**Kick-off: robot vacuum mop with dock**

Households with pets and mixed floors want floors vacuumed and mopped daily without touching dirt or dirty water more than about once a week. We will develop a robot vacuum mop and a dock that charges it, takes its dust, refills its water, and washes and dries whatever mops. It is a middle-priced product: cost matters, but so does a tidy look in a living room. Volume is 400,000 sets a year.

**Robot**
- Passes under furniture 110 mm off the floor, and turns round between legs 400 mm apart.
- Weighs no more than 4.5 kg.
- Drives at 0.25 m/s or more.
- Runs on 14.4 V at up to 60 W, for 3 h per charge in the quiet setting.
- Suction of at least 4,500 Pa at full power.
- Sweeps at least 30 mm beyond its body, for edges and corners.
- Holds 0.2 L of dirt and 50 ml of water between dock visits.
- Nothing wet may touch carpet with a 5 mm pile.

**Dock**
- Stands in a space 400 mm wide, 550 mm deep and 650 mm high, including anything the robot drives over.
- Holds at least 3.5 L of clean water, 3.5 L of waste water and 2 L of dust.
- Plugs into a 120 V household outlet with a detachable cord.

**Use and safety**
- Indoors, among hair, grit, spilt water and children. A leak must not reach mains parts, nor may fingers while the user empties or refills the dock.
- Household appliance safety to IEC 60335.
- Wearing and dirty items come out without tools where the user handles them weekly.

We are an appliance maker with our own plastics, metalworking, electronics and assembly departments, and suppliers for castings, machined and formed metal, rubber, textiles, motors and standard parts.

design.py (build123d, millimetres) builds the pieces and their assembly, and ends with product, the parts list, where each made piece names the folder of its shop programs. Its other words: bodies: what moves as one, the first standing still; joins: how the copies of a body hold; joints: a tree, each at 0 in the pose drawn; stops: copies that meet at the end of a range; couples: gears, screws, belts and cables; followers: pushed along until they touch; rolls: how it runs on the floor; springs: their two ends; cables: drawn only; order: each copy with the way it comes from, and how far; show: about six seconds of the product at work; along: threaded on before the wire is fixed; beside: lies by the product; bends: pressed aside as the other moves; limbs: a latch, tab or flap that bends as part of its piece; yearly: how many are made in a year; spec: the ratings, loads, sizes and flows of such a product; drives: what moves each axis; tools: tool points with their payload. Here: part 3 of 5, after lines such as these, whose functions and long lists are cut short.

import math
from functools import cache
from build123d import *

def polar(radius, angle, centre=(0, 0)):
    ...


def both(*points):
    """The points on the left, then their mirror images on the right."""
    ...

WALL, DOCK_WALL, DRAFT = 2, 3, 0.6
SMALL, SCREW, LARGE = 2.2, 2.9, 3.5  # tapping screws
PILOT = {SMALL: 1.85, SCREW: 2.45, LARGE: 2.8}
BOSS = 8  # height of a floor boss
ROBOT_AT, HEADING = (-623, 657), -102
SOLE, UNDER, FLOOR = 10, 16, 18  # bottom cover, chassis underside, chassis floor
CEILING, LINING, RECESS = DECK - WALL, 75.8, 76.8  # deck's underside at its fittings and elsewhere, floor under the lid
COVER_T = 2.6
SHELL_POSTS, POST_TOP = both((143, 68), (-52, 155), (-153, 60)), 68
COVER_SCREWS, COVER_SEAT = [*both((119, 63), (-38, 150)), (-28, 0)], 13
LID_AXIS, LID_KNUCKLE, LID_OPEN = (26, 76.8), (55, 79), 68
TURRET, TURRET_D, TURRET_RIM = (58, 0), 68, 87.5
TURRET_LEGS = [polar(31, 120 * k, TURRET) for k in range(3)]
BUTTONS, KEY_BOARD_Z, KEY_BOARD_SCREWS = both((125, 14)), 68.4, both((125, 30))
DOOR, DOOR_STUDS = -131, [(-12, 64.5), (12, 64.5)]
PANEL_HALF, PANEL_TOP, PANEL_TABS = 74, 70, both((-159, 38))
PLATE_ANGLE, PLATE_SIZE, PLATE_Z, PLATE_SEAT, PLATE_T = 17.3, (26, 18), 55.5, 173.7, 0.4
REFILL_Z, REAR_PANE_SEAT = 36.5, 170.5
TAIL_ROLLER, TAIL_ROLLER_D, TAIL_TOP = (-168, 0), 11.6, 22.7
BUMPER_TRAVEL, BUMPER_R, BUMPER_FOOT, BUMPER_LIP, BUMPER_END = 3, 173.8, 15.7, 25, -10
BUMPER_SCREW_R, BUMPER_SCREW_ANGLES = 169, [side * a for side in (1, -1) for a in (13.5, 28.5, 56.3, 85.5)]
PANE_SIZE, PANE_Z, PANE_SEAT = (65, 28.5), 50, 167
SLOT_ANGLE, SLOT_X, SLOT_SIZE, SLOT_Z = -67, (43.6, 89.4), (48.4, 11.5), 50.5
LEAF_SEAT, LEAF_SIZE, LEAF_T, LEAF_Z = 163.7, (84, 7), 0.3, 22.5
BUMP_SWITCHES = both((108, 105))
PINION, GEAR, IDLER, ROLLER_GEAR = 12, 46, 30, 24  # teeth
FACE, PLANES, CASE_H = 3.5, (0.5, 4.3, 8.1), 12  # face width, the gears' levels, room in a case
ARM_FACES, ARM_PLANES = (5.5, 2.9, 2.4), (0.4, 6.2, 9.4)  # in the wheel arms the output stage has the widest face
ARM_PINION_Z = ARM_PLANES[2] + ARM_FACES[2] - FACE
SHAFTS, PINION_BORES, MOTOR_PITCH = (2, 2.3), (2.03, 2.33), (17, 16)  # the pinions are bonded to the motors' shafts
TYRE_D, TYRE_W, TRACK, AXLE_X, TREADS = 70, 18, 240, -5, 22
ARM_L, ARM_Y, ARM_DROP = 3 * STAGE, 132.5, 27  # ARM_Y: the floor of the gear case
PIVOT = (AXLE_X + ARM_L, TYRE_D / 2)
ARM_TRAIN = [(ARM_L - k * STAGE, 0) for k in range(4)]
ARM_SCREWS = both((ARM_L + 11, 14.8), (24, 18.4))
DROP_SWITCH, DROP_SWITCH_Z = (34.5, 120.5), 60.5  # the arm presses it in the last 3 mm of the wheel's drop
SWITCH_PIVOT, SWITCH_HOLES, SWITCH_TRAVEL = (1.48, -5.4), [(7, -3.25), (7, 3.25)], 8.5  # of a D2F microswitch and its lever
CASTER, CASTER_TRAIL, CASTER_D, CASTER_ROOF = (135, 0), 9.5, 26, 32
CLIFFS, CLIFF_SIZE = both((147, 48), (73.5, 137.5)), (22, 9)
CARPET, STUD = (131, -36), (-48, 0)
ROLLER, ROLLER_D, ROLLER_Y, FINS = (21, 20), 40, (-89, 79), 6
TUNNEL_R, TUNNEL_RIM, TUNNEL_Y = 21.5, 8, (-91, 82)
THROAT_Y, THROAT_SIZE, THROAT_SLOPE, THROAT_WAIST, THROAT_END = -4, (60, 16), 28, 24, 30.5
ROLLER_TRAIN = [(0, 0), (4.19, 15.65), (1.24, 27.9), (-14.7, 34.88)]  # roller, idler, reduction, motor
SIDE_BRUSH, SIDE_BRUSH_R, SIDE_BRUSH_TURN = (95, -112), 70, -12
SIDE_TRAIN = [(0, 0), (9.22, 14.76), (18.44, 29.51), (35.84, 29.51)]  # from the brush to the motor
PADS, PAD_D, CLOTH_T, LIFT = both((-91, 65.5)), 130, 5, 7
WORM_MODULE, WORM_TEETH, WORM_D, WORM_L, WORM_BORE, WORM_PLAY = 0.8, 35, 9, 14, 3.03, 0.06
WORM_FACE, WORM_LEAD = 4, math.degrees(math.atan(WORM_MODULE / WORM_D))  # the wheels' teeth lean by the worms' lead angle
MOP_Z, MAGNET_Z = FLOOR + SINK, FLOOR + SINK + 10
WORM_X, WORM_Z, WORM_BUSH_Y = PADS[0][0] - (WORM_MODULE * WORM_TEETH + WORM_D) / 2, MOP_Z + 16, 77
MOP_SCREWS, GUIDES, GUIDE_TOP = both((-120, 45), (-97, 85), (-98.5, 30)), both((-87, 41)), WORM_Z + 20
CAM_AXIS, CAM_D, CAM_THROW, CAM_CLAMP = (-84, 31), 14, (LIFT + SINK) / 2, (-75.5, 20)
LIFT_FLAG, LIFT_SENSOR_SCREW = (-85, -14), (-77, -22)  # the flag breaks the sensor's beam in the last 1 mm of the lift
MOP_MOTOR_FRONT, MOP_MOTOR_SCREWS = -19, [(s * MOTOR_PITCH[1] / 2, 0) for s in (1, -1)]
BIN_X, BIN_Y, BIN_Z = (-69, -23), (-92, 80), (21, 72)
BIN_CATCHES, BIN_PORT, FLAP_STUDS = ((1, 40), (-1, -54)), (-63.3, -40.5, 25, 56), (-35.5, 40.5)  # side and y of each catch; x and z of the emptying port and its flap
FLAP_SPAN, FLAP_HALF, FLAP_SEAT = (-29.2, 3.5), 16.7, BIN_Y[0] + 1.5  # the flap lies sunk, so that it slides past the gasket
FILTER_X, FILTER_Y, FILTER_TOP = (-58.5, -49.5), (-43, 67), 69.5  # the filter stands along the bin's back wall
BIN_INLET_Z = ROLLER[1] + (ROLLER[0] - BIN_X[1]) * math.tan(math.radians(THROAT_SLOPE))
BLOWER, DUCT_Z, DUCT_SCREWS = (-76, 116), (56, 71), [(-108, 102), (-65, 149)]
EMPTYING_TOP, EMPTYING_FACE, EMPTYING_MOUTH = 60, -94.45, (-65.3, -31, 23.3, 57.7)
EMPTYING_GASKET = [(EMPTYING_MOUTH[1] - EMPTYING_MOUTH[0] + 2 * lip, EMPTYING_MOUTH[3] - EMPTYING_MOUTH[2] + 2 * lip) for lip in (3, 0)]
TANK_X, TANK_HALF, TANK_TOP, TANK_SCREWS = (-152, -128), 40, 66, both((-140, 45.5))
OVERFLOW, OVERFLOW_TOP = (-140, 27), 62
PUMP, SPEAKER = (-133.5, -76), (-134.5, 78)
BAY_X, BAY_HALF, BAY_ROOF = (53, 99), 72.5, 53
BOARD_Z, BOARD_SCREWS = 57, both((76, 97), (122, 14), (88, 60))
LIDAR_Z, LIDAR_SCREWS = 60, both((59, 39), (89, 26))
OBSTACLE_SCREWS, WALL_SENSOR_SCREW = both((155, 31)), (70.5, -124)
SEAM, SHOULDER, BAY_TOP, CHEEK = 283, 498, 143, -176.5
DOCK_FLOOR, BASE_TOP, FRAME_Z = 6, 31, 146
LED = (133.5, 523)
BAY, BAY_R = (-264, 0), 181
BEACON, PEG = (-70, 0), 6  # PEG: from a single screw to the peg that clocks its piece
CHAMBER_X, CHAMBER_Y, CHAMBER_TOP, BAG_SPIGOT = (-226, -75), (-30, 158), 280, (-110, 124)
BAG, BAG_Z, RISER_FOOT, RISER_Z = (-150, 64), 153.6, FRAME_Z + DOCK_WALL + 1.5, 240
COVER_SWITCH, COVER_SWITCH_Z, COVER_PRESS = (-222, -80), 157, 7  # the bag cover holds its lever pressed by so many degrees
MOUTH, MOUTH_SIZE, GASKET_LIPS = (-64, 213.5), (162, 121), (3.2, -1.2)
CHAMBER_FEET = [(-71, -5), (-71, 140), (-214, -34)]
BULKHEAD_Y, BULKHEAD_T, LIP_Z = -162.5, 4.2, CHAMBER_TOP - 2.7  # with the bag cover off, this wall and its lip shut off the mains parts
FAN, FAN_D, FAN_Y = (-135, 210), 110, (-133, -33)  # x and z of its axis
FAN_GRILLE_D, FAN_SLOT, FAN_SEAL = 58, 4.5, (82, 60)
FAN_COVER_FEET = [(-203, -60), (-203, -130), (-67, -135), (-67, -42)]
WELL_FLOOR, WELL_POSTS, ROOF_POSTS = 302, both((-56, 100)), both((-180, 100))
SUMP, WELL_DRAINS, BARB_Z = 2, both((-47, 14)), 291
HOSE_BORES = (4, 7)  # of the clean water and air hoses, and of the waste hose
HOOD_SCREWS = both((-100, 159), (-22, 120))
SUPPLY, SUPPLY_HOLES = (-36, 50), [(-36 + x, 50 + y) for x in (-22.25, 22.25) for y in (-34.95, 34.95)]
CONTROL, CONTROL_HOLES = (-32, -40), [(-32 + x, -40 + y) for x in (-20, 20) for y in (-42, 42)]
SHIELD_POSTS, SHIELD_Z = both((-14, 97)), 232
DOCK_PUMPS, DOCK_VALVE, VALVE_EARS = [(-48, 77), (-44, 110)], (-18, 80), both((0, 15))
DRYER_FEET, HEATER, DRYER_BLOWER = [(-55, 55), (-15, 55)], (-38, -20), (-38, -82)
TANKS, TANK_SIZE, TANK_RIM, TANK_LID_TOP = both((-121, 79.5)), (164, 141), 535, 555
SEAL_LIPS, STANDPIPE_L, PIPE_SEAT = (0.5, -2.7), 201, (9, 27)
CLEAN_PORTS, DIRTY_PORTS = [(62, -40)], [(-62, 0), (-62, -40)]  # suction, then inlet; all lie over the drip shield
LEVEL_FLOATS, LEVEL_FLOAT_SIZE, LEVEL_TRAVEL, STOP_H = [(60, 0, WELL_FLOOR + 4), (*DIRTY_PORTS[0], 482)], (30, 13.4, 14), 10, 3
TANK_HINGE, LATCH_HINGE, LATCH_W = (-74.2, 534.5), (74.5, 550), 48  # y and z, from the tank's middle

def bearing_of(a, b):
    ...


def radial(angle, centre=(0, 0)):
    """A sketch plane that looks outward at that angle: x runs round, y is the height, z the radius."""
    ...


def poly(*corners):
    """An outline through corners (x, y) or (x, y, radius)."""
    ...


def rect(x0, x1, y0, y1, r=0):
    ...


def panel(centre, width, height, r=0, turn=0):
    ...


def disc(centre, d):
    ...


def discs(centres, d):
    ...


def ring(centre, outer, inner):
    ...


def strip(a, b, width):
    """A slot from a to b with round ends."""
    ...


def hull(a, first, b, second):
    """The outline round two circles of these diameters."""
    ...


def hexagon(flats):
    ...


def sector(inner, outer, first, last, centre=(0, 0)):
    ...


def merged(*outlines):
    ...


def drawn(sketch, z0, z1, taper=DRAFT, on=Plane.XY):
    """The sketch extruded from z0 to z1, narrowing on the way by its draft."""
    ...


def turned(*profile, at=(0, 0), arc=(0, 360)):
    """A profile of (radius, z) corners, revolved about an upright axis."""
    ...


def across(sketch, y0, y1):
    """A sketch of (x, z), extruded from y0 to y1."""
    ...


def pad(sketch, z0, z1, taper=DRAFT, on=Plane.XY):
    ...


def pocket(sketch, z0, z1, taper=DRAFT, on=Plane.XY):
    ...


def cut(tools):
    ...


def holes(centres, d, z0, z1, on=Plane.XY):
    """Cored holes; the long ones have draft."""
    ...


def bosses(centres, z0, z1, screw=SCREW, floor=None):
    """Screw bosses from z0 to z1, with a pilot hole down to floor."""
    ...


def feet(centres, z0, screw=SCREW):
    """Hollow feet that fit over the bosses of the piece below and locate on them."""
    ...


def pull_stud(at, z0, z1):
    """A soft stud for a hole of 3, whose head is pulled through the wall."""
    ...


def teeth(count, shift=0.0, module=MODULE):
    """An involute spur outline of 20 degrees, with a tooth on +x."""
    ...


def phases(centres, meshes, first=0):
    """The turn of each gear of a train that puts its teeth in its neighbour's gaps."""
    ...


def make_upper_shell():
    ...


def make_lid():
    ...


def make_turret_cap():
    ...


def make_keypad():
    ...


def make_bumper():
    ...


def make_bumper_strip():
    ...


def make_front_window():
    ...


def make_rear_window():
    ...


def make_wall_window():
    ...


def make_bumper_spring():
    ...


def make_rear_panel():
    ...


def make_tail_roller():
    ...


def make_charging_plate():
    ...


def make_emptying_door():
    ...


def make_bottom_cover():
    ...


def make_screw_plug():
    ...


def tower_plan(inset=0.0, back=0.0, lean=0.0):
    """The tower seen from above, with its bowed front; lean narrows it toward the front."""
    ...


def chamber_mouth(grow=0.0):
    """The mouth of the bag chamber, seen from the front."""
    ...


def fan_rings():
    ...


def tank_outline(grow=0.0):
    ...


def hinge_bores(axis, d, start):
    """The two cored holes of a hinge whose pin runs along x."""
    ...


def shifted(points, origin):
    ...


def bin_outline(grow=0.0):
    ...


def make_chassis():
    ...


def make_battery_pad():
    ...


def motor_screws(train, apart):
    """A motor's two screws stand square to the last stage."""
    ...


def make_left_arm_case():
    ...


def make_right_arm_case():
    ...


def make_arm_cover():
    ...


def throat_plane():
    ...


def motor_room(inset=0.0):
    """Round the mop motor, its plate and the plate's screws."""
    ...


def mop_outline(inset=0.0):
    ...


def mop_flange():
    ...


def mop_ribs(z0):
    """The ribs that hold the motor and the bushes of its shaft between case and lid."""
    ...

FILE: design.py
def make_mop_lid():
    with BuildPart() as lid:
        pad(merged(mop_flange(), rect(WORM_X, CAM_AXIS[0] + 6.5, -5, 3.5, 1)), WORM_Z, WORM_Z + WALL, 0)
        add(drawn(mop_outline(), WORM_Z, WORM_Z + 8) + drawn(motor_room(), WORM_Z, WORM_Z + 16))
        add(across(poly((WORM_X + 15, WORM_Z + 1), (CAM_AXIS[0] + 6, WORM_Z + 1), (WORM_X + 15, WORM_Z + 13)), -1.7, 0.2))  # backs the shelf that the cam lifts
        pad(rect(WORM_X + 15, LIFT_FLAG[0], LIFT_FLAG[1] - 0.9, LIFT_FLAG[1] + 0.9), WORM_Z, WORM_Z + 8)
        cut(drawn(mop_outline(1.9), WORM_Z, WORM_Z + 6.2) + drawn(motor_room(1.9), WORM_Z, WORM_Z + 14.2))
        add([*mop_ribs((WORM_Z + 15, WORM_Z + 7)).solids(), *drawn(discs(PADS, 11.5), WORM_Z + 7, WORM_Z + 3, 0)])
        pocket([*discs(PADS, 7.92), *discs(MOP_SCREWS, 2.5)], WORM_Z, WORM_Z + 8, 0)
        pocket(rect(WORM_X - 4, WORM_X + 4, 15.5, 18.5, 1), WORM_Z + 16, WORM_Z + 14, 0)  # for the motor's leads
    return lid.part


def make_mop_motor_plate():
    """Screwed to the motor and shut in between case and lid, it takes the motor's torque."""
    with BuildPart() as plate:
        pad(rect(-13.3, 13.3, -13.95, 14.1, 0.5) - [disc((0, 0), 10.1), *discs(MOP_MOTOR_SCREWS, 2.8)], 0, WALL, 0)
    return plate.part


def worm(left_hand):
    lead, pitch_r, flank = math.pi * WORM_MODULE, WORM_D / 2, math.tan(math.radians(20))
    root, tip = pitch_r - 1.25 * WORM_MODULE, pitch_r + WORM_MODULE
    half = lambda r: lead / 4 + WORM_PLAY + (r - pitch_r) * flank
    groove = Plane.XZ * poly((root, -half(root)), (tip + 0.1, -half(tip + 0.1)), (tip + 0.1, half(tip + 0.1)), (root, half(root)))
    turn = Solid.sweep(groove, Wire([Edge.make_helix(lead, lead, pitch_r, lefthand=left_hand)]), is_frenet=True)
    with BuildPart() as screw:
        pad(ring((0, 0), 2 * tip, WORM_BORE), -WORM_L / 2, WORM_L / 2, 0)
        for k in range(-4, 4):
            cut(Pos(0, 0, k * lead) * turn)
    return screw.part


def make_right_hand_worm():
    return worm(False)


def make_left_hand_worm():
    return worm(True)


def worm_wheel(hand):
    low, twist = WORM_Z - WORM_FACE / 2, hand * math.degrees(2 * WORM_FACE * math.tan(math.radians(WORM_LEAD)) / (WORM_MODULE * WORM_TEETH))
    with BuildPart() as wheel:
        add(Solid.extrude_linear_with_rotation(Pos(0, 0, low) * Rot(0, 0, -twist / 2) * teeth(WORM_TEETH, 0, WORM_MODULE), (0, 0, low), (0, 0, WORM_FACE), twist))
        add(drawn(disc((0, 0), 14), low, MOP_Z + 7) + drawn(disc((0, 0), 12.06), MOP_Z + 7, MOP_Z + 1, 0) + drawn(disc((0, 0), 7.5), low + 4, low + 4.8, 0) + drawn(disc((0, 0), 4.94), low + 4, low + 10, 0))
        cut(drawn(ring((0, 0), 22, 9), low + 4, low + 2.2, 0) + drawn(hexagon(7.2), MOP_Z + 1, MAGNET_Z) + drawn(disc((0, 0), 5.9), MAGNET_Z, MAGNET_Z + 3, 0) + drawn(disc((0, 0), 1.8), low + 10, low + 1, 0.55))
    return wheel.part


def make_right_hand_worm_wheel():
    return worm_wheel(1)


def make_left_hand_worm_wheel():
    return worm_wheel(-1)


def make_lift_cam():
    with BuildPart() as cam:
        pad(disc((0, -CAM_THROW), CAM_D), 0, 6, 0)
        pocket(disc((0, 0), 2.98) & rect(-2, 2, -2, 0.99), 0, 6, 0)
        pocket(disc((0, -6.2), 5.6), 0, 6, 0)
    return cam.part


def make_mop_disc():
    base, r = CLOTH_T + 0.8, PAD_D / 2 - 4
    with BuildPart() as plate:
        add(turned((0, 2), (17, 2, 0.8), (17.1, base), (r, base), (r, base + 2.8), (15.3, base + 2.8), (15.1, 4), (0, 4)))
        pocket(ring((0, 0), 97, 71), base + 2.8, base + 1.8, 0)  # the spokes lie low, so that what drips on them stays inside
        add(drawn(disc((0, 0), 9), 3, 12) + drawn(hexagon(7.05), 12, MAGNET_Z - 1.8))
        cut(drawn(disc((0, 0), 4), 2, 20) + drawn(disc((0, 0), PILOT[SMALL]), MAGNET_Z - 1.8, 20, 0))
        windows = ring((0, 0), 97, 71) - [panel((0, 0), 100, 4, 0, 60 * k) for k in range(3)]
        pocket(windows, base, base + 3, 0)  # the water falls through onto the cloth
    return plate.part


def cloth_rim():
    return [polar(PAD_D / 2 - (1.6 if k % 2 else 0), 3 * k) for k in range(120)]


def make_mop_cloth():
    with BuildPart() as cloth:
        pad(poly(*cloth_rim()) - disc((0, 0), 35), 0, CLOTH_T, 0)
    return cloth.part


# ---------------------------------------------------------------- robot: air and water


def bin_windows():
    """The cores of the bin's inlet, its outlet and its emptying port."""
    inlet = drawn(panel((THROAT_Y, BIN_INLET_Z), 62, 21, 5), BIN_X[1] - 3, BIN_X[1] + 2, 0, Plane.YZ)
    outlet = across(rect(-62, -30, 59, 69, 2), BIN_Y[1] - 3, BIN_Y[1] + 2)
    recess = across(Pos(*FLAP_STUDS) * rect(FLAP_SPAN[0] - 0.2, FLAP_SPAN[1] + 0.2, -FLAP_HALF - 0.2, FLAP_HALF + 0.2, 2.2), FLAP_SEAT, BIN_Y[0] - 2)
    return inlet, outlet, [recess[0] + across([rect(*BIN_PORT, 3), *discs(shifted(both((0, 8.5)), FLAP_STUDS), 3)], FLAP_SEAT + 3, BIN_Y[0] - 2)]


def bin_catch_windows():
    return [drawn(panel((y, 60.5), 9.6, 3.3), BIN_X[s > 0] - s * 3, BIN_X[s > 0] + s * 3, 0, Plane.YZ) for s, y in BIN_CATCHES]


def partitions(thick):
    """The walls at the filter's ends, which part the dust from the clean air."""
    back, front = FILTER_Y[0] - 1.2, FILTER_Y[1] + 1.2
    return [rect(BIN_X[0] + 1.3, FILTER_X[1], back - thick / 2, back + thick / 2), rect(FILTER_X[0], BIN_X[1] - 1.3, front - thick / 2, front + thick / 2)]


def make_bin():
    with BuildPart() as box:
        pad(bin_outline(), BIN_Z[1], BIN_Z[0])
        pocket(bin_outline(-WALL), BIN_Z[1], BIN_Z[0] + WALL)
        pad(partitions(2.4), BIN_Z[0] + 1, FILTER_TOP, 0.55)
        pad(rect(BIN_X[0] + 1.7, FLAP_STUDS[0] + 6, BIN_Y[0] + 1.6, FLAP_SEAT + 2.25), BIN_Z[0] + 1, BIN_PORT[3] + 3)  # keeps the wall whole behind the flap
        pad([rect(x, x + 1.4, FILTER_Y[0] - 1, FILTER_Y[1] + 1) for x in (FILTER_X[0] - 1.4, FILTER_X[1])], BIN_Z[0] + 1, BIN_Z[0] + 4, 0)  # the filter stands between these
        cut([s for core in (*bin_windows(), *bin_catch_windows()) for s in core])
    return box.part


def make_bin_lid():
    top = BIN_Z[1]
    with BuildPart() as lid:
        pad(bin_outline(), top, top + WALL, 0)
        pad(bin_outline(-2.1) - bin_outline(-3.5), top, FILTER_TOP, 0)
        pad([s & bin_outline(-2.1) for s in partitions(1.4)] + [rect(FILTER_X[1] - 1.4, FILTER_X[1], FILTER_Y[0] - 1, FILTER_Y[1] + 1)], top, FILTER_TOP, 0)  # seal on the walls and on the filter's rim
        pad(rect(FILTER_X[0] - 1.4, FILTER_X[0], FILTER_Y[0] + 1, FILTER_Y[1] - 1), top, FILTER_TOP - 2)  # backs the filter
        for s, y in BIN_CATCHES:
            inside = lambda *corners: poly(*((BIN_X[s > 0] - s * d, z) for d, z in corners))
            add(across(inside((2.25, top), (3.7, top), (3.5, 58.6), (2.4, 58.6), (2.25, 59)), y - 7, y + 7)[0] & drawn(rect(-80, 0, y - 6, y + 6), top, 58, 1)[0])
            add(across(inside((2.6, 62.2), (2.25, 62.2), (1.5, 61.45), (1.5, 61), (2.25, 59), (2.6, 59)), y - 4.5, y + 4.5))
        pad([panel((-37.5, y), 19.5, 22, 6) for y in (-30, 10)], top, top - 7, 8)
        pocket([panel((-37.5, y), 16.1, 18.6, 4.3) for y in (-30, 10)], top + WALL, top - 5, 8)  # finger grips
    return lid.part


def make_bin_flap():
    with BuildPart() as flap:
        pad(rect(*FLAP_SPAN, -FLAP_HALF, FLAP_HALF, 2), 0, 1, 0)
        add([pull_stud(at, 0, -2.1) for at in both((0, 8.5))])
    return flap.part


def duct_outline(inset=0.0):
    return merged(rect(-66.5 + inset, -25.5 - inset, 82 + inset, 103 - inset, max(2.5 - inset, 0.5)), hull((-56, 95), 22 - 2 * inset, BLOWER, 44 - 2 * inset))


def duct_mouth():
    return drawn(rect(-62.5, -29.5, 80, 86), DUCT_Z[1], DUCT_Z[0] + WALL)


def make_air_duct():
    z0, z1 = DUCT_Z
    with BuildPart() as duct:
        pad(duct_outline(), z1, z0)
        pad([strip(s, polar(20, bearing_of(BLOWER, s), BLOWER), 8) for s in DUCT_SCREWS], z1, z1 - WALL, 0)
        cut(drawn(duct_outline(1.8), z1, z0 + WALL) + duct_mouth())
        pocket([disc(BLOWER, 28), *discs(DUCT_SCREWS, 3.2)], z0, z1, 0)
    return duct.part


def make_air_duct_lid():
    with BuildPart() as lid:
        pad(duct_outline(), DUCT_Z[1], DUCT_Z[1] + WALL, 0)
        pad(duct_outline(1.9) - duct_outline(3.1) - rect(-70, -20, 80, 90), DUCT_Z[1], DUCT_Z[1] - 1.5, 0)
    return lid.part


def make_duct_gasket():
    with BuildPart() as gasket:
        pad(panel((0, 0), 39, 17.4, 2) - panel((0, 0), 32.6, 11, 1), 0, 3, 0)
    return gasket.part


def make_blower_seal():
    with BuildPart() as seal:
        pad(ring((0, 0), 40, 28), 0, 3, 0)
    return seal.part


def make_blower_mount():
    with BuildPart() as mount:
        add(turned((14.6, 0), (18.9, 0), (18.9, 12), (23, 12), (23, 15), (14.6, 15)))
    return mount.part


def make_emptying_cover():
    face, (x0, x1, _, lintel) = EMPTYING_FACE - 0.4, EMPTYING_MOUTH
    plan = poly((-72, face), (-101, -96.9), (-134, -114), (-105, -143.5), (-45.6, -118.7), (-45.6, -108.7), (-42.1, -105.5), (-28, -105.5), (-28, face))
    with BuildPart() as cover:
        pad((plan & disc((0, 0), 340.6)) - sector(167.7, 180, 210, 218.7), EMPTYING_TOP, EMPTYING_TOP + WALL, 0)
        pad(rect(x0 - 0.3, x1 + 0.3, face - WALL, face), EMPTYING_TOP, lintel, 1)
    return cover.part


def make_emptying_gasket():
    with BuildPart() as gasket:
        pad(panel((0, 0), *EMPTYING_GASKET[0], 2) - panel((0, 0), *EMPTYING_GASKET[1], 1), 0, 4, 0)
    return gasket.part


def water_tank_outline(inset=0.0):
    return rect(TANK_X[0] + inset, TANK_X[1] - inset, inset - TANK_HALF, TANK_HALF - inset, 5 - inset)


def water_ports():
    return drawn(disc((0, REFILL_Z), 7.96), -TANK_X[0] - 3.5, -TANK_X[0] + 2, 0, radial(180)), across(disc((-134, FLOOR + 5), 1.8), 3.5 - TANK_HALF, -TANK_HALF - 8)


def make_water_tank():
    with BuildPart() as tank:
        pad(water_tank_outline(), TANK_TOP, FLOOR)
        pad([strip(s, (s[0], s[1] * 0.8), 8) for s in TANK_SCREWS], TANK_TOP, TANK_TOP - WALL, 0)
        add(across(disc((-134, FLOOR + 5), 3.8), 2 - TANK_HALF, -TANK_HALF - 6))
        cut(drawn(water_tank_outline(1.8), TANK_TOP, FLOOR + 1.8) + drawn(discs(TANK_SCREWS, 3.2), TANK_TOP, TANK_TOP - 3, 0) + [s for port in water_ports() for s in port])
        add(drawn(disc(OVERFLOW, 7.6), FLOOR + 1, OVERFLOW_TOP, 0.55) + drawn(disc(OVERFLOW, 7.4), FLOOR, UNDER, 0))  # the overflow is also the vent; it runs out under the robot
        pocket(disc(OVERFLOW, 4.8), UNDER, OVERFLOW_TOP, 0.55)
    return tank.part

def make_water_tank_lid():
    with BuildPart() as lid:
        pad(water_tank_outline(), TANK_TOP, TANK_TOP + 1.8, 0)
        pad(water_tank_outline(1.9) - water_tank_outline(3.1), TANK_TOP, TANK_TOP - 2, 0)
    return lid.part


def make_refill_valve():
    with BuildPart() as valve:
        add(turned((1.5, 0), (3.2, 0), (3.2, 3), (5, 3), (5, 15.2), (4.35, 15.2), (4.35, 18), (2.6, 18), (2.6, 12), (1.5, 12)))  # the check valve is pushed into its inner end
    return valve.part


# ---------------------------------------------------------------- dock: inside


def chamber_body(inset=0.0):
    return drawn(rect(CHAMBER_X[0] + inset, CHAMBER_X[1] - inset, CHAMBER_Y[0] + inset, CHAMBER_Y[1] - inset, 9 - inset), FRAME_Z + DOCK_WALL, CHAMBER_TOP - inset, 0.55)[0]


def chamber_windows():
    """The mouth, and the grille that keeps fingers and the bag out of the fan."""
    slots = [panel((FAN[0] + s * x, FAN[1]), FAN_SLOT, 2 * math.sqrt((FAN_GRILLE_D / 2) ** 2 - (x + 1) ** 2), 2) for s in (1, -1) for x in (4.5, 11.5, 18.5, 25.5)]
    return drawn(chamber_mouth(), -CHAMBER_X[0] - 5, -CHAMBER_X[0] + 2, 0, radial(180)), across(slots, CHAMBER_Y[0] + 5, CHAMBER_Y[0] - 2)


def bulkhead():
    top = FRAME_Z + DOCK_WALL
    plan = lambda i: poly((CHAMBER_X[0] + i, BULKHEAD_Y + i, 22 - i), (CHEEK + 6 + i, BULKHEAD_Y + i), (CHEEK + 6 + i, CHAMBER_Y[0] + 12 + i), (CHAMBER_X[0] + i, CHAMBER_Y[0] + 12 + i))
    return drawn(plan(0) - plan(BULKHEAD_T), top, CHAMBER_TOP, 0.55)[0] - drawn(panel(COVER_SWITCH, 20, 18), top - 1, COVER_SWITCH_Z + 6)


def make_bag_chamber():
    with BuildPart() as chamber:
        add([chamber_body(), bulkhead()])
        pad(tower_plan(6) & rect(-260, CHAMBER_X[0] + 2, -135, 135), LIP_Z, LIP_Z + 1.9, 0)
        feet(CHAMBER_FEET, FRAME_Z + DOCK_WALL)
        cut([chamber_body(DOCK_WALL), *(s for core in chamber_windows() for s in core)])
        pad([rect(FAN[0] + x - 1.3, FAN[0] + x + 1.3, CHAMBER_Y[0] + 2, CHAMBER_Y[0] + 12) for x in (-55, -31, 0, 31)], CHAMBER_TOP - 2, FAN[1] - 32, 0.55)  # they hold the bag off the grille
        bosses(ROOF_POSTS[:1], CHAMBER_TOP - 1, WELL_FLOOR - 9, LARGE, CHAMBER_TOP - 1)
    return chamber.part


def riser_bores():
    x, y = BAG_SPIGOT
    upright = turned((0, RISER_FOOT), (16.05, RISER_FOOT), (15, RISER_Z + 15), (0, RISER_Z + 16), at=BAG_SPIGOT, arc=(90, 450))
    return [upright], drawn(disc((y, RISER_Z), 26), x - 34, x, 0.55, Plane.YZ)


def make_dust_riser():
    """It feeds the bag from the side, near its top, so that nothing falls back."""
    x, y = BAG_SPIGOT
    with BuildPart() as riser:
        add(turned((0, RISER_FOOT), (18.1, RISER_FOOT), (17.1, RISER_Z + 17), (1.5, RISER_Z + 18), (0, RISER_Z + 18), at=BAG_SPIGOT, arc=(90, 450)))
        add(drawn(disc((y, RISER_Z), 30), x, x - 31, 0, Plane.YZ) + drawn(disc((y, RISER_Z), 30), x - 31, x - 34, 14, Plane.YZ))
        cut([s for bore in riser_bores() for s in bore])
    return riser.part


def make_chamber_gasket():
    with BuildPart() as gasket:
        pad(Pos(-MOUTH[0], -MOUTH[1]) * (chamber_mouth(GASKET_LIPS[0]) - chamber_mouth(GASKET_LIPS[1])), 0, 4, 0)
    return gasket.part


def fan_cover_body(inset=0.0):
    x = FAN[0]
    plan = poly((x - 64 + inset, FAN_Y[0] - 14.5 + inset, 9 - inset), (x + 64 - inset, FAN_Y[0] - 14.5 + inset, 9 - inset), (x + 64 - inset, CHAMBER_Y[0] - 0.3 + 3 * inset), (x - 64 + inset, CHAMBER_Y[0] - 0.3 + 3 * inset))
    return drawn(plan, FRAME_Z + DOCK_WALL, FAN[1] + 65 - inset, 0.55)[0]


def exhaust_window():
    return drawn(panel((-100, FAN[1]), 56, 80, 5), FAN[0] + 58, FAN[0] + 68, 0, Plane.YZ)


def fan_lead_notch():
    return drawn(panel((FAN[0] + 63, -118), 10, 6), FRAME_Z + DOCK_WALL - 1, FRAME_Z + DOCK_WALL + 6)


def make_fan_cover():
    with BuildPart() as cover:
        add(fan_cover_body())
        feet(FAN_COVER_FEET, FRAME_Z + DOCK_WALL)
        cut([fan_cover_body(DOCK_WALL), *exhaust_window(), *fan_lead_notch()])
        saddles = drawn([rect(FAN[0] - 45, FAN[0] + 45, y - 1.5, y + 1.5) for y in fan_rings()], FAN[1] + 63, FAN[1] + 36)
        add(Compound(saddles) - across(disc(FAN, FAN_D + 7.6), -150, 0))
        bosses(ROOF_POSTS[1:], FAN[1] + 64, WELL_FLOOR - 9, LARGE, FAN[1] + 64)
    return cover.part


def make_fan_ring():
    with BuildPart() as band:
        pad(ring((0, 0), FAN_D + 8, FAN_D - 2.4), -5, 5, 0)
    return band.part


def make_fan_seal():
    with BuildPart() as seal:
        pad(ring((0, 0), *FAN_SEAL), 0, 5, 0)
    return seal.part


def make_exhaust_filter():
    with BuildPart() as foam:
        pad(panel((0, 0), 66, 90, 4), 0, 5, 0)
    return foam.part


def make_drip_shield():
    """A roof between the tanks' ports and the mains parts; it spills over the hose hole."""
    plan = lambda inset: poly((inset - 65, inset - 91, 3), (inset - 46, inset - 91), (inset - 46, inset - 104, 3), (-6.5 - inset, inset - 104, 3), (-6.5 - inset, 108 + 2 * inset),
                              (inset - 46, 108 + 2 * inset), (inset - 46, 91 - inset), (inset - 65, 91 - inset, 3))
    with BuildPart() as shield:
        pad(plan(0), SHIELD_Z + 6, SHIELD_Z)
        pocket(plan(1.8), SHIELD_Z + 6, SHIELD_Z + WALL)
        holes(SHIELD_POSTS, 3.2, SHIELD_Z, SHIELD_Z + WALL)
    return shield.part


def well_ports():
    return shifted(CLEAN_PORTS, TANKS[0]) + shifted([(-x, -y) for x, y in DIRTY_PORTS], TANKS[1])


def make_tank_well():
    """The tanks stand on collars, over a sump that drains onto the drip shield."""
    x, rim, floor, seats = TANKS[0][0], SHOULDER - 14, WELL_FLOOR - SUMP, WELL_POSTS + ROOF_POSTS
    plan = lambda grow: panel((x, 0), TANK_SIZE[0] + 1 + 2 * grow, 301 + 2 * grow, 14 + grow)
    with BuildPart() as well:
        pad(tower_plan(6.5) - panel((-230, LED[0]), 16, 8, 2), rim, rim - DOCK_WALL, 0)  # the notch passes the lamp's lead
        pad(plan(DOCK_WALL), rim, floor - DOCK_WALL, 0.55)
        add(drawn(discs(seats, 13), floor, WELL_FLOOR - 9) + drawn(discs(well_ports(), 12), floor, BARB_Z))
        pad([ring(c, 12.8, 9) for c in WELL_POSTS], WELL_FLOOR - 9, WELL_FLOOR - 11.8, 0)
        pocket(plan(0), rim, floor, 0.55)
        pad([*discs(seats + well_ports(), 12), *(panel(c, 20, 2) for c in both((ROOF_POSTS[0][0], 30)))], floor - 1, WELL_FLOOR, 0)
        add(drawn(rect(x - 83.3, x + 83.3, -2, 2), floor - 1, WELL_FLOOR + 100, 0.55) + drawn(discs(well_ports(), 7), WELL_FLOOR - 1, WELL_FLOOR + 8))
        cut(drawn(discs(seats, 8), WELL_FLOOR, WELL_FLOOR - 6.5) + drawn(discs(well_ports(), 4.6), WELL_FLOOR + 8, BARB_Z, 0.55) + drawn(discs(well_ports(), 8.06), BARB_Z, BARB_Z + 6, 0))
        cut(drawn(discs(seats, 3.8), WELL_FLOOR - 6, WELL_FLOOR - 9, 0) + drawn([*discs(HOOD_SCREWS, 3.8), panel((-22, TANKS[1][1]), 7, 14, 1)], rim, rim - DOCK_WALL, 0) + drawn(discs(WELL_DRAINS, 5), floor, floor - DOCK_WALL, 0))
    return well.part


def make_tank_sleeve():
    with BuildPart() as sleeve:
        add(turned((3.52, 0), (4.75, 0), (4.75, 5.5), (4.3, 8), (3.45, 8)))
    return sleeve.part


def make_standpipe():
    with BuildPart() as pipe:
        pad(ring((0, 0), 12, 9), 0, STANDPIPE_L, 0)
    return pipe.part


def make_float_stop():
    with BuildPart() as stop:
        pad(ring((0, 0), 17, 12.06), 0, STOP_H, 0)
    return stop.part


def make_tank_seal():
    with BuildPart() as seal:
        pad(tank_outline(SEAL_LIPS[0]) - tank_outline(SEAL_LIPS[1]), 0, 3, 0)
    return seal.part


def make_tank_handle():
    with BuildPart() as handle:
        pad(panel((0, 0), 20, 104, 1), TANK_LID_TOP, TANK_LID_TOP - 3)
        pad(panel((0, 0), 19.8, 88, 1), TANK_LID_TOP - 2.9, TANK_LID_TOP - 8, 2)
        pocket(panel((0, 0), 15.4, 83.6, 1), TANK_LID_TOP - 8, TANK_LID_TOP - 2.2, 1)
    return handle.part


def latch_window():
    return across(panel((0, TANK_RIM - 10), 28, 5, 2.4), 74, 82)


def make_tank_latch():
    y, z = LATCH_HINGE
    with BuildPart() as latch:
        add(across(panel((0, 528.5), LATCH_W, 49, 4), y + 1.5, y + 3.8))
        add([s for a in (-1, 1) for s in drawn(merged(disc(LATCH_HINGE, 5), rect(y, y + 2, z - 2.5, z + 2.5)), a * 15, a * (LATCH_W / 2), 0, Plane.YZ)])
        hook = ((2, -4.1), (-1.2, -4.1), (-1.7, -3.6), (-2, -3.6), (-3.8, -5), (-3.8, -6.2), (2, -7.4))  # its ramp draws the lid down, and its barb snaps behind the tank's lip
        pad(poly(*shifted(hook, (y, TANK_RIM))), -14, 14, 0, Plane.YZ)
        cut(latch_window() + [s for bore in hinge_bores(LATCH_HINGE, 2.1, 16) for s in bore])
    return latch.part


def dryer_body(inset=0.0):
    return drawn(rect(-100, -10 - inset, inset - 50, 50 - inset, 6 - inset), DOCK_FLOOR, 56 - inset)[0]


def dryer_notches():
    """The duct's openings: to the bay, from the fan, for the heater's lead and for the drain hose."""
    return (drawn(disc(BAY, 2 * BAY_R + 8), 60, 0) + drawn(panel((DRYER_BLOWER[0], -50), 30, 10), DOCK_FLOOR - 1, DOCK_FLOOR + 28)
            + drawn(rect(-40, -32, 45, 55), DOCK_FLOOR - 1, DOCK_FLOOR + 7) + drawn(rect(-90, -48, -8, 8, 3), 60, 40))


def make_dryer_duct():
    with BuildPart() as duct:
        add(dryer_body())
        feet(DRYER_FEET, DOCK_FLOOR)
        cut([dryer_body(2.5), *dryer_notches()])
    return duct.part


# ---------------------------------------------------------------- boards

MAIN_BOARD = [(60, 104, 3), (60, 47, 2), (98, 47, 3), (98, -47, 3), (60, -47, 2), (60, -104, 3), (97, -104, 3), (146, -44, 3), (146, 44, 3), (97, 104, 3)]
KEY_BOARD = [(-11, -35, 2), (11, -35, 2), (11, 35, 2), (-11, 35, 2)]
CONTROL_BOARD = [(-25, -47, 2), (-14, -47, 1), (-14, -58, 2), (10, -58, 2), (10, -47, 1), (25, -47, 2), (25, 47, 2), (-25, 47, 2)]
SOCKETS = {  # x, y and turn; the battery's is on the underside
    "battery": (106, 37, 90), "charge": (74, -78, 90), "keys": (103, 17, 90), "lidar": (103, -17, 90), "speaker": (74, -70, 90),
    "left wheel": (65, 89, 90), "right wheel": (65, -89, 90), "roller": (65, 53.5, 90), "blower": (65, 69.5, 90), "side brush": (110, -72, 90),
    "mop": (65, -61, 90), "lift": (65, -73, 90), "pump": (65, -53, 90), "obstacle": (140, -8, 90), "wall": (86, -91, 0), "carpet": (140, -33, 90), "transceiver": (74, -60, 90),
    "lift top": (80.3, -58.5, 90),
    **{f"{hand} {name}": (x, side * y, turn) for hand, side in (("left", 1), ("right", -1))
       for name, (x, y, turn) in {"drop": (74, 87, 90), "bumper": (98, 88, 90), "front cliff": (128, 52, 90), "side cliff": (88, 99, 0)}.items()},
}
DOCK_SOCKETS = {"mains": (0, 41, 0), "supply": (19, 27, 90), "fan": (-19, 27, 90), "dc": (18.5, -10, 90), "loom": (0, -41, 0), "bay": (-20, -27, 90), "lamp": (20, -31, 90),
                "levels": (-6, -54, 0), "cover": (5, -54, 0)}
KEY_BOARD_HOLES = shifted(KEY_BOARD_SCREWS, (-BUTTONS[0][0], 0))
CONTROL_BOARD_HOLES = shifted(CONTROL_HOLES, (-CONTROL[0], -CONTROL[1]))


def bare_board(corners, screws, d):
    with BuildPart() as board:
        pad(poly(*corners) - discs(screws, d), 0, 1.6, 0)
    return board.part


def make_main_board():
    return bare_board(MAIN_BOARD, BOARD_SCREWS, 3.2)


def make_key_board():
    return bare_board(KEY_BOARD, KEY_BOARD_HOLES, 2.7)


def make_control_board():
    return bare_board(CONTROL_BOARD, CONTROL_BOARD_HOLES, 3.2)


# ---------------------------------------------------------------- bought parts


def round_part(*profile):
    with BuildPart() as part:
        add(turned(*profile))
    return part.part


@cache
def make_tapping_screw(d, length):
    head, high = 1.9 * d, 0.83 * d
    with BuildPart() as screw:
        add(turned((0, -length), (0.1 * d, -length), (d / 2, 0.8 * d - length), (d / 2, 0), (head / 2, 0), (head / 2, 0.58 * high), (0.33 * head, high), (0, high)))
        pocket([panel((0, 0), 0.55 * head, 0.22 * d, 0, turn) for turn in (0, 90)], high, 0.5 * high, 0)
    return screw.part


def make_motor_screw(d, length):
    return round_part((0, -length), (d / 2, -length), (d / 2, 0), (d, 0), (d, 0.5 * d), (0.7 * d, 0.8 * d), (0, 0.8 * d))


@cache
def make_dowel(d, length):
    return round_part((0, 0), (d / 2 - 0.2, 0), (d / 2, 0.4), (d / 2, length - 0.4), (d / 2 - 0.2, length), (0, length))


@cache
def make_tube(outer, inner, length):
    """Bushes, washers and tape rings."""
    return round_part((inner / 2, 0), (outer / 2, 0), (outer / 2, length), (inner / 2, length))


def make_puck(d, high):
    return round_part((0, 0), (d / 2, 0), (d / 2, high), (0, high))


def make_foot():
    return round_part((0, -3), (4.2, -3), (5, 0), (0, 0))


def make_inner_ring(bore, outer, width):
    return make_tube(bore + 0.32 * (outer - bore), bore, width)


def make_outer_ring(bore, outer, width):
    seal, lip = (bore + 0.32 * (outer - bore)) / 2 + 0.02, outer / 2 - 0.12 * (outer - bore)
    return round_part((seal, 0.3), (lip, 0.3), (lip, 0), (outer / 2, 0), (outer / 2, width), (lip, width), (lip, width - 0.3), (seal, width - 0.3))


def make_e_clip():
    with BuildPart() as clip:
        pad(ring((0, 0), 7, 3.2) - poly((0, -1.3), (4, -2), (4, 2), (0, 1.3)), 0, 0.6, 0)
    return clip.part


def make_motor(d, length, boss, shaft, apart, screw, encoder=0.0):
    """A brushed motor's can: its front lies on z = 0, its screws on x."""
    with BuildPart() as motor:
        add(turned((0, -length), (d / 2 - 0.5, -length), (d / 2 - 0.5, 3 - length), (d / 2, 3 - length), (d / 2, 0, 0.9), (boss / 2, 0), (boss / 2, 1.6), (0, 1.6)))
        pad(disc((0, 0), 20 if encoder else boss), -length, -length - (encoder or 1.5), 0)
        cut(drawn(disc((0, 0), shaft + 0.04), 1.6, -6, 0) + drawn(discs([(-apart / 2, 0), (apart / 2, 0)], screw), 0, -4, 0))
    return motor.part


def make_rotor(shaft, reach):
    return round_part((0, -5.9), (shaft / 2, -5.9), (shaft / 2, reach - 0.2), (shaft / 2 - 0.2, reach), (0, reach))


def make_mop_motor():
    front = MOP_MOTOR_FRONT
    with BuildPart() as motor:
        add(turned((1.52, front - 1.6), (5, front - 1.6), (5, front), (13.85, front, 0.9), (13.85, 15), (13.35, 15), (13.35, 19), (1.52, 19)))
        holes(MOP_MOTOR_SCREWS, 2.5, front, front + 4)
    return motor.part


def make_lift_sensor():
    x, y = LIFT_FLAG
    with BuildPart() as sensor:
        pad(rect(x - 5, x + 4, y - 5, y + 5, 1) - rect(x - 6, x + 1, y - 2, y + 2), 46, 52, 0)
        pad(strip(LIFT_SENSOR_SCREW, (x + 2, y - 5), 6) - disc(LIFT_SENSOR_SCREW, 2.5), 46, 48, 0)
    return sensor.part


def make_check_valve():
    """A duckbill in a barbed sleeve; its lips lie shut until the dock's pump parts them."""
    with BuildPart() as valve:
        add(turned((0, 0), (2.5, 0), (2.85, 2), (2.6, 2), (2.85, 4), (2.85, 6), (0, 6)))
        add(across(poly((-2.2, 6), (2.2, 6), (0.3, 12), (-0.3, 12)), -2.2, 2.2))
        cut(drawn(disc((0, 0), 3), 0, 6, 0) + across(poly((-1.5, 6), (1.5, 6), (0, 11)), -1.5, 1.5))
    return valve.part


def make_lift_motor():
    with BuildPart() as motor:
        pad(panel((0, 0), 10, 12), 0, -9, 0)
        pad(disc((0, 0), 12) & panel((0, 0), 10, 12), -9, -24, 0)
        pad(panel((0, 0), 10, 12, 1), -24, -27, 0)  # encoder
        holes([(0, 0)], 3.04, 0, -3)
    return motor.part


def make_lift_shaft():
    with BuildPart() as shaft:
        pad(disc((0, 0), 3), -2.9, 10, 0)
        pocket(rect(-2, 2, 1, 2), 1.5, 10, 0)
    return shaft.part


def make_lidar_base():
    ears = shifted(LIDAR_SCREWS, (-TURRET[0], 0))
    with BuildPart() as base:
        pad(merged(disc((0, 0), 66), hull((0, 0), 40, (-25, -40), 24)), LIDAR_Z + 0.5, 74.5, 0)
        pad(disc((-25, -40), 22), LIDAR_Z + 1, LIDAR_Z - 6, 0)  # the belt's motor
        pad([strip(e, (e[0] * 0.7, e[1] * 0.7), 8) - disc(e, 3.2) for e in ears], LIDAR_Z, LIDAR_Z + WALL, 0)
        holes([(0, 0)], 30.1, 74.5, 68)
    return base.part


def make_lidar_head():
    with BuildPart() as head:
        add(turned((0, 68.05), (15, 68.05), (15, 75), (27, 75), (27, 92, 2), (0, 92)))
        add([s for a in (-22, 22) for s in drawn(disc((0, 83.5), 7), 30, 24, 0, radial(a))], mode=Mode.SUBTRACT)  # laser and receiver
    return head.part


def make_blower():
    with BuildPart() as blower:
        pad(disc((0, 0), 30), FLOOR + 1.5, 33, 0)
        pad(merged(disc((0, 0), 60), panel(polar(18, 120), 26, 22, 0, 120)), 33, 54, 0)
        cut(drawn(merged(disc((0, 0), 56), panel(polar(19, 120), 28, 18, 0, 120)), 35, 52, 0) + drawn(disc((0, 0), 28), 52, 54, 0) + drawn(disc((0, 0), 3.04), 35, 25, 0))
    return blower.part


def make_impeller(d, z0, z1, shaft, reach):
    with BuildPart() as wheel:
        add(drawn(disc((0, 0), d), z0, z0 + 1.2, 0) + drawn(disc((0, 0), shaft), reach, z0 + 4, 0))
        pad([strip(polar(0.2 * d, 40 * k), polar(0.47 * d, 40 * k + 45), 1.2) for k in range(9)], z0 + 1, z1, 0)
    return wheel.part


def make_dust_fan():
    length = FAN_Y[1] - FAN_Y[0]
    with BuildPart() as fan:
        add(turned((0, -length), (33, -length, 4), (36, -58), (FAN_D / 2, -56, 2), (FAN_D / 2, 0, 6), (21, 0), (21, -2), (FAN_D / 2 - 2, -2, 4), (FAN_D / 2 - 2, -22), (4.02, -22), (4.02, -40), (0, -40)))
        holes([polar(45, 30 * k) for k in range(12)], 9, -22, -60)
    return fan.part


def make_battery():
    with BuildPart() as pack:
        add(across(panel((0, 18.15), 40.6, 36.3, 7), -69, 69))
    return pack.part


def make_box(width, depth, high, r=1):
    with BuildPart() as box:
        pad(panel((0, 0), width, depth, r), 0, high, 0)
    return box.part


def make_cliff_sensor():
    with BuildPart() as sensor:
        pad(panel((0, 0), *CLIFF_SIZE, 1), SOLE + 1.6, 38, 0)
        pad(panel((0, 0), 16, CLIFF_SIZE[1] + 2, 0.5), FLOOR, FLOOR + 2, 0)
        pocket([panel((x, 0), 8.5, 6.5, 1) for x in (-5, 5)], SOLE + 1.6, SOLE + 4, 0)  # emitter and receiver, with the divider between
    return sensor.part


def make_obstacle_sensor():
    with BuildPart() as sensor:
        pad(rect(150, 163, -27, 27, 1), 39, 61, 0)
        pad([strip(s, (s[0], s[1] * 0.8), 6) - disc(s, 2.5) for s in OBSTACLE_SCREWS], 46, 48, 0)
        pocket(discs([(-20, PANE_Z), (0, PANE_Z), (20, PANE_Z)], 8), 163, 161.5, 0, radial(0))
    return sensor.part


def make_wall_sensor():
    with BuildPart() as sensor:
        pad(panel(polar(159, -60), 11, 18, 1, -60), SLOT_Z - 4.5, SLOT_Z + 5.5, 0)
        pad(strip(WALL_SENSOR_SCREW, polar(157, -60), 6) - disc(WALL_SENSOR_SCREW, 2.5), 46, 48, 0)
    return sensor.part


def make_bump_switch():
    top = KEY_BOARD_Z + 1.6
    with BuildPart() as switch:
        pad(rect(-3.5, 18, -5, 5, 1) - disc((0, 0), 2.5), top, top - WALL, 0)
        pad(rect(6, 18, -5, 5, 1) - rect(10, 19, -2, 2), top - 1, 55.5, 0)
    return switch.part


@cache
def make_microswitch():
    with BuildPart() as case:
        pad(rect(2, 8.5, -6.4, 6.4) - discs(SWITCH_HOLES, 2), -2.9, 2.9, 0)
        pad([rect(8, 11.5, y - 0.4, y + 0.4) for y in (-5.08, 0, 5.08)], -0.5, 0.5, 0)
    return case.part


def make_microswitch_lever():
    with BuildPart() as lever:
        pad(merged(disc(SWITCH_PIVOT, 1), poly((1.3, -5.4), (1.6, -5.4), (0.3, 6), (0, 6))), -1.6, 1.6, 0)
    return lever.part


def nipples(centres, z, bore):
    """Barbed for a hose of this bore."""
    r = bore / 2
    return [turned((r - 0.7, z), (r + 0.1, z), (r + 0.1, z + 3), (r + 0.5, z + 3), (r - 0.1, z + 6), (r - 0.7, z + 6), at=c) for c in centres]


def make_pump(d, length, bore):
    with BuildPart() as pump:
        add(turned((0, 0), (d / 2, 0, 0.5), (d / 2, length, 1), (0, length)))
        add(nipples(both((0, d / 4)), length, bore))
    return pump.part


def make_hose_barb(bore):
    r, way = bore / 2, min(bore / 2 - 0.7, 2.8)
    return round_part((way, 6), (4, 6), (4, 0), (5.5, 0), (5.5, -1.5), (r + 0.1, -1.5), (r + 0.1, -5), (r + 0.6, -5), (r + 0.1, -9), (r + 0.6, -9), (r - 0.1, -13), (way, -13))


def make_filter():
    half, deep, high = (FILTER_Y[1] - FILTER_Y[0]) / 2, (FILTER_X[1] - FILTER_X[0]) / 2, FILTER_TOP - BIN_Z[0] - WALL
    with BuildPart() as element:
        add(across(poly((-half, 0), (half, 0), (half + 0.45, high), (-half - 0.45, high)) - rect(2 - half, half - 2, 2, high - 2), -deep, deep))
        folds = [((half - 1.8) * (k / 36 - 1), deep - 1.7 if k % 2 else 0.2 - deep) for k in range(73)]
        pad(poly(*folds, *((x, y + 1.5) for x, y in folds[::-1])), 1, high - 1, 0)
    return element.part


def make_dust_bag():
    """A corner is left out for the riser; the collar's rubber lip grips the riser's outlet, and shuts when the bag is pulled off."""
    plan = lambda i: poly((i - 69, i - 80, 12 - i), (69 - i, i - 80, 12 - i), (69 - i, 38 - i, 6 - i), (19 - i, 38 - i, 3 + i), (19 - i, 80 - i, 3 - i), (i - 69, 80 - i, 12 - i))
    collar = (BAG_SPIGOT[1] - BAG[1], RISER_Z - BAG_Z)
    with BuildPart() as bag:
        pad(plan(0), 0, 117, 0)
        pocket(plan(1), 1.5, 115.5, 0)
        pad(panel(collar, 34, 50, 3), 19, 20, 0, Plane.YZ)
        holes([collar], 29.2, 17, 21, Plane.YZ)
    return bag.part


def make_power_supply():
    holes_at = shifted(SUPPLY_HOLES, (-SUPPLY[0], -SUPPLY[1]))
    with BuildPart() as supply:
        pad(panel((0, 0), 50.8, 76.2) - discs(holes_at, 3.2), 0, 1.6, 0)
        pad([panel((0, 0), 26, 24), disc((-8, -23), 16), disc((10, 22), 10), disc((-4, 22), 10)], 1.6, 25, 0)
        pad([panel((6, y), 12, 6) for y in (-34, 34)], 1.6, 11, 0)
    return supply.part


def make_inlet():
    with BuildPart() as inlet:
        add(drawn(panel((0, 0), 30.5, 22.5, 2), 0, 1.2, 0) + drawn(panel((0, 0), 27.2, 19.6, 2), 0, -18, 0))  # IEC 60320 C18
        for s in (1, -1):  # the claws that spring out behind the wall
            pad(poly((s * 13.5, -3.15), (s * 14.3, -3.15), (s * 13.5, -8)), -4, 4, 0, Plane.XZ)
        pocket(poly((-12, -8, 2), (12, -8, 2), (12, 3), (7, 8), (-7, 8), (-12, 3)) - [panel((x, -2), 2, 4) for x in (-7, 7)], 1.2, -15, 0)
    return inlet.part


def make_water_valve():
    with BuildPart() as valve:
        pad(strip(*VALVE_EARS, 8) - discs(VALVE_EARS, 3.2), 0, WALL, 0)
        pad(panel((0, 0), 15, 20, 1), 0, 36, 0)
        add(nipples(both((0, 5)), 36, HOSE_BORES[0]))
    return valve.part


def make_heater():
    with BuildPart() as heater:
        pad(strip((-21, 0), (21, 0), 8) - discs([(-21, 0), (21, 0)], 3.2), 0, WALL, 0)
        add(across(rect(-17, 17, 0, 32) - [rect(x - 0.9, x + 0.9, 5, 27) for x in range(-12, 13, 3)], -8, 8))
    return heater.part


def make_dryer_blower():
    ears = [(-23, -23), (23, 23)]
    with BuildPart() as blower:
        pad(merged(disc((0, 0), 50), rect(-13, 13, 0, 36)), 0, 17, 0)
        pad(strip(*ears, 8) - discs(ears, 3.2), 0, WALL, 0)
        cut(drawn(disc((0, 0), 32), 17, 3, 0) + drawn(rect(-11, 11, 0, 37), 3, 15, 0))
    return blower.part


def make_beacon():
    with BuildPart() as beacon:
        pad(rect(-8, PEG + 3, -4, 4) - [disc((0, 0), 2.5), disc((PEG, 0), 2)], 0, -WALL, 0)
        pad(rect(-8, -4.6, -38, 38), -WALL, 28, 0)
    return beacon.part


# ---------------------------------------------------------------- places

ROBOT = Location((*ROBOT_AT, 0), (0, 0, HEADING))
DOCK, SIDES, OVER = Location(), (1, -1), Rot(180, 0, 0)
DOCK_DECK = FRAME_Z + DOCK_WALL


def frame(origin, x, z, on=ROBOT):
    return on * Plane(origin, x, z).location


def seats(points, z, on=ROBOT, facing=Location()):
    return [on * Pos(*point, z) * facing for point in points]


def copies(piece, places):
    return [place * piece for place in places]


def gear_places(box, train, meshes, levels, first=0):
    """From the output gear to the motor's pinion."""
    return [box * Pos(*centre, z) * Rot(0, 0, turn) for centre, z, turn in zip(train, levels, phases(train, meshes, first))]


def motor_place(box, train, z):
    return box * Pos(*train[-1], z) * Rot(0, 0, bearing_of(train[-1], train[-2]) + 90)


THREE_STAGES, ROLLER_STAGES = [(GEAR, PINION)] * 3, [(ROLLER_GEAR, IDLER), (IDLER, PINION), (GEAR, PINION)]
ARMS = [frame((PIVOT[0], s * ARM_Y, PIVOT[1]), (-1, 0, 0), (0, s, 0)) for s in SIDES]
ARM_GEARS = [gear_places(arm, ARM_TRAIN, THREE_STAGES, (ARM_PLANES[0], *ARM_PLANES[:2], ARM_PINION_Z)) for arm in ARMS]
AXLES = [arm * Pos(ARM_L, 0, (TRACK - TYRE_W) / 2 - ARM_Y) for arm in ARMS]
DROP_SWITCHES = [frame((DROP_SWITCH[0], s * DROP_SWITCH[1], DROP_SWITCH_Z), (-1, 0, 0), (0, 0, -s)) for s in SIDES]
CASTER_AXLE = frame((CASTER[0] - CASTER_TRAIL, 0, CASTER_D / 2), (1, 0, 0), (0, 1, 0))
ROLLER_BOX = frame((ROLLER[0], TUNNEL_Y[1] + WALL, ROLLER[1]), (-1, 0, 0), (0, 1, 0))
ROLLER_END = frame((ROLLER[0], ROLLER_Y[0], ROLLER[1]), (-1, 0, 0), (0, 1, 0))
ROLLER_GEARS = gear_places(ROLLER_BOX, ROLLER_TRAIN, ROLLER_STAGES, (PLANES[0], PLANES[0], PLANES[0], PLANES[1]))
THROAT = ROBOT * throat_plane().location
SIDE_BOX = ROBOT * Pos(*SIDE_BRUSH, FLOOR + WALL)
SIDE_GEARS = gear_places(SIDE_BOX, SIDE_TRAIN, THREE_STAGES, (PLANES[0], *PLANES), SIDE_BRUSH_TURN)
SIDE_MOTOR = motor_place(SIDE_BOX, SIDE_TRAIN, CASE_H + WALL) * OVER
WORM_SHAFT = frame((WORM_X, 0, WORM_Z), (-1, 0, 0), (0, 1, 0))
LIFT_MOTOR = frame((CAM_AXIS[0], 5, CAM_AXIS[1]), (1, 0, 0), (0, -1, 0))
BUMPER, REAR = ROBOT * Pos(BUMPER_TRAVEL, 0, 0), ROBOT * radial(180).location
BIN_MIDDLE = (BIN_X[0] + BIN_X[1]) / 2
DOOR_PLACE, BIN_FLAP = ROBOT * Rot(0, 0, DOOR), frame((FLAP_STUDS[0], FLAP_SEAT, FLAP_STUDS[1]), (1, 0, 0), (0, -1, 0))
REFILL_VALVE = REAR * Pos(0, REFILL_Z, 167) * OVER
DUST_FAN = frame((FAN[0], FAN_Y[1], FAN[1]), (1, 0, 0), (0, 1, 0), DOCK)
TANK_PLACES = [Pos(*centre) * Rot(0, 0, 180 * k) for k, centre in enumerate(TANKS)]
FRONT, COVER_SWITCH_PLACE = radial(180).location, Pos(*COVER_SWITCH, COVER_SWITCH_Z)
LEVEL_PLACES = [place * Pos(*at) for place, at in zip(TANK_PLACES, LEVEL_FLOATS)]
LEVEL_TOP = Pos(0, 0, LEVEL_FLOAT_SIZE[2] + LEVEL_TRAVEL)
LEVEL_SENSORS = [frame((-37.01, TANKS[0][1], 327), (0, 1, 0), (1, 0, 0), DOCK) * Rot(0.55, 0, 0), Pos(-33.5, TANKS[1][1], SHOULDER - 14) * Rot(0, 0, 90)]

if __name__ == "__main__":
    short_screw, long_screw = make_tapping_screw(SMALL, 6.5), make_tapping_screw(SMALL, 9.5)
    cover_screw, screw, dock_screw = make_tapping_screw(SCREW, 8), make_tapping_screw(SCREW, 9.5), make_tapping_screw(LARGE, 13)
    hinge_pin, motor_screw = make_dowel(2, 16), make_motor_screw(2, 4)
    assembly = Compound(children=[
        ROBOT * make_chassis(),  # Chassis-1
        ROBOT * make_upper_shell(),  # Upper shell-1
        *copies(screw, seats(SHELL_POSTS, POST_TOP - WALL, facing=OVER)),  # Shell screw
        ROBOT * make_lid(),  # Lid-1
        *copies(hinge_pin, [frame((LID_AXIS[0], s * (LID_KNUCKLE[1] - 7), LID_AXIS[1]), (1, 0, 0), (0, s, 0)) for s in SIDES]),  # Hinge pin
        ROBOT * Pos(*TURRET) * make_turret_cap(),  # Turret cap-1
        *copies(long_screw, seats(TURRET_LEGS, CEILING, facing=OVER)),  # Turret screw
        ROBOT * make_keypad(),  # Keypad-1
        ROBOT * Pos(BUTTONS[0][0], 0, KEY_BOARD_Z) * make_key_board(),  # Key board-1
        *copies(short_screw, seats(KEY_BOARD_SCREWS, KEY_BOARD_Z, facing=OVER)),  # Key board screw
        *copies(make_bump_switch(), seats(BUMP_SWITCHES, 0)),  # Bumper switch
        *copies(short_screw, seats(BUMP_SWITCHES, KEY_BOARD_Z + 1.6 - WALL, facing=OVER)),  # Switch screw
        DOOR_PLACE * make_emptying_door(),  # Emptying door-1
        BUMPER * make_bumper(),  # Bumper-1
        BUMPER * make_bumper_strip(),  # Bumper strip-1
        *copies(short_screw, seats([polar(BUMPER_SCREW_R, a) for a in BUMPER_SCREW_ANGLES], BUMPER_FOOT - 1.3, BUMPER, OVER)),  # Bumper screw
        BUMPER * radial(0).location * Pos(0, PANE_Z, PANE_SEAT) * make_front_window(),  # Front window-1
        BUMPER * Rot(0, 0, SLOT_ANGLE) * make_wall_window(),  # Wall window-1
        ROBOT * radial(0).location * Pos(0, LEAF_Z, LEAF_SEAT) * make_bumper_spring(),  # Bumper spring-1
        ROBOT * radial(0).location * Pos(0, LEAF_Z, LEAF_SEAT + LEAF_T) * make_tapping_screw(SMALL, 5),  # Spring screw-1
        ROBOT * make_rear_panel(),  # Rear panel-1
        *copies(screw, seats(PANEL_TABS, FLOOR + BOSS + WALL)),  # Panel screw
        ROBOT * Pos(*TAIL_ROLLER) * make_tail_roller(),  # Tail roller-1
        REAR * Pos(0, PLATE_Z, REAR_PANE_SEAT) * make_rear_window(),  # Rear window-1
        REAR * Pos(0, PLATE_Z, REAR_PANE_SEAT - WALL - 6) * make_box(44, 16, 6),  # Dock transceiver-1
        *copies(make_charging_plate(), [ROBOT * radial(180 - s * PLATE_ANGLE).location * Pos(0, PLATE_Z, PLATE_SEAT) for s in SIDES]),  # Charging plate
        ROBOT * make_bottom_cover(),  # Bottom cover-1
        *copies(cover_screw, seats(COVER_SCREWS, COVER_SEAT, facing=OVER)),  # Cover screw
        ROBOT * Pos(*COVER_SCREWS[0]) * make_screw_plug(),  # Screw plug-1
        ROBOT * Pos(sum(BAY_X) / 2, 0, SOLE + COVER_T) * make_battery(),  # Battery-1
        *copies(make_battery_pad(), seats(both((sum(BAY_X) / 2, 35)), BAY_ROOF - WALL - 3)),  # Battery pad
        ROBOT * Pos(0, 0, BOARD_Z) * make_main_board(),  # Main board-1
        *copies(cover_screw, seats(BOARD_SCREWS, BOARD_Z + 1.6)),  # Board screw
        ROBOT * Pos(*TURRET) * make_lidar_base(),  # Lidar base-1
        ROBOT * Pos(*TURRET) * make_lidar_head(),  # Lidar head-1
        *copies(screw, seats(LIDAR_SCREWS, LIDAR_Z + WALL)),  # Lidar screw
        ROBOT * make_obstacle_sensor(),  # Obstacle sensor-1
        ROBOT * make_wall_sensor(),  # Wall sensor-1
        ROBOT * make_lift_sensor(),  # Lift sensor-1

        *copies(short_screw, seats([*OBSTACLE_SCREWS, WALL_SENSOR_SCREW, LIFT_SENSOR_SCREW], 46 + WALL)),  # Sensor screw
        *copies(make_cliff_sensor(), [ROBOT * Pos(*c) * Rot(0, 0, bearing_of((0, 0), c) + 90) for c in CLIFFS]),  # Cliff sensor
        ROBOT * Pos(*CARPET, SOLE + COVER_T) * make_puck(16, 12),  # Carpet sensor-1
        ROBOT * Pos(*SPEAKER, FLOOR) * make_puck(28, 5),  # Speaker-1

        ARMS[0] * make_left_arm_case(),  # Left arm case-1
        ARMS[1] * make_right_arm_case(),  # Right arm case-1
        *copies(make_arm_cover(), [arm * Pos(0, 0, CASE_H) for arm in ARMS]),  # Arm cover
        *copies(short_screw, [seat for arm in ARMS for seat in seats(ARM_SCREWS, CASE_H + WALL, arm)]),  # Arm screw
        *copies(make_motor(24.4, 31, 6.4, SHAFTS[0], MOTOR_PITCH[0], 2, 4.5), [motor_place(arm, ARM_TRAIN, -WALL) for arm in ARMS]),  # Wheel motor
        *copies(make_rotor(SHAFTS[0], WALL + ARM_PINION_Z + FACE), [motor_place(arm, ARM_TRAIN, -WALL) for arm in ARMS]),  # Wheel rotor
        *copies(motor_screw, [seat for arm in ARMS for seat in seats(motor_screws(ARM_TRAIN, MOTOR_PITCH[0]), 0, arm)] + seats(motor_screws(SIDE_TRAIN, MOTOR_PITCH[0]), CASE_H, SIDE_BOX, OVER)),  # Motor screw
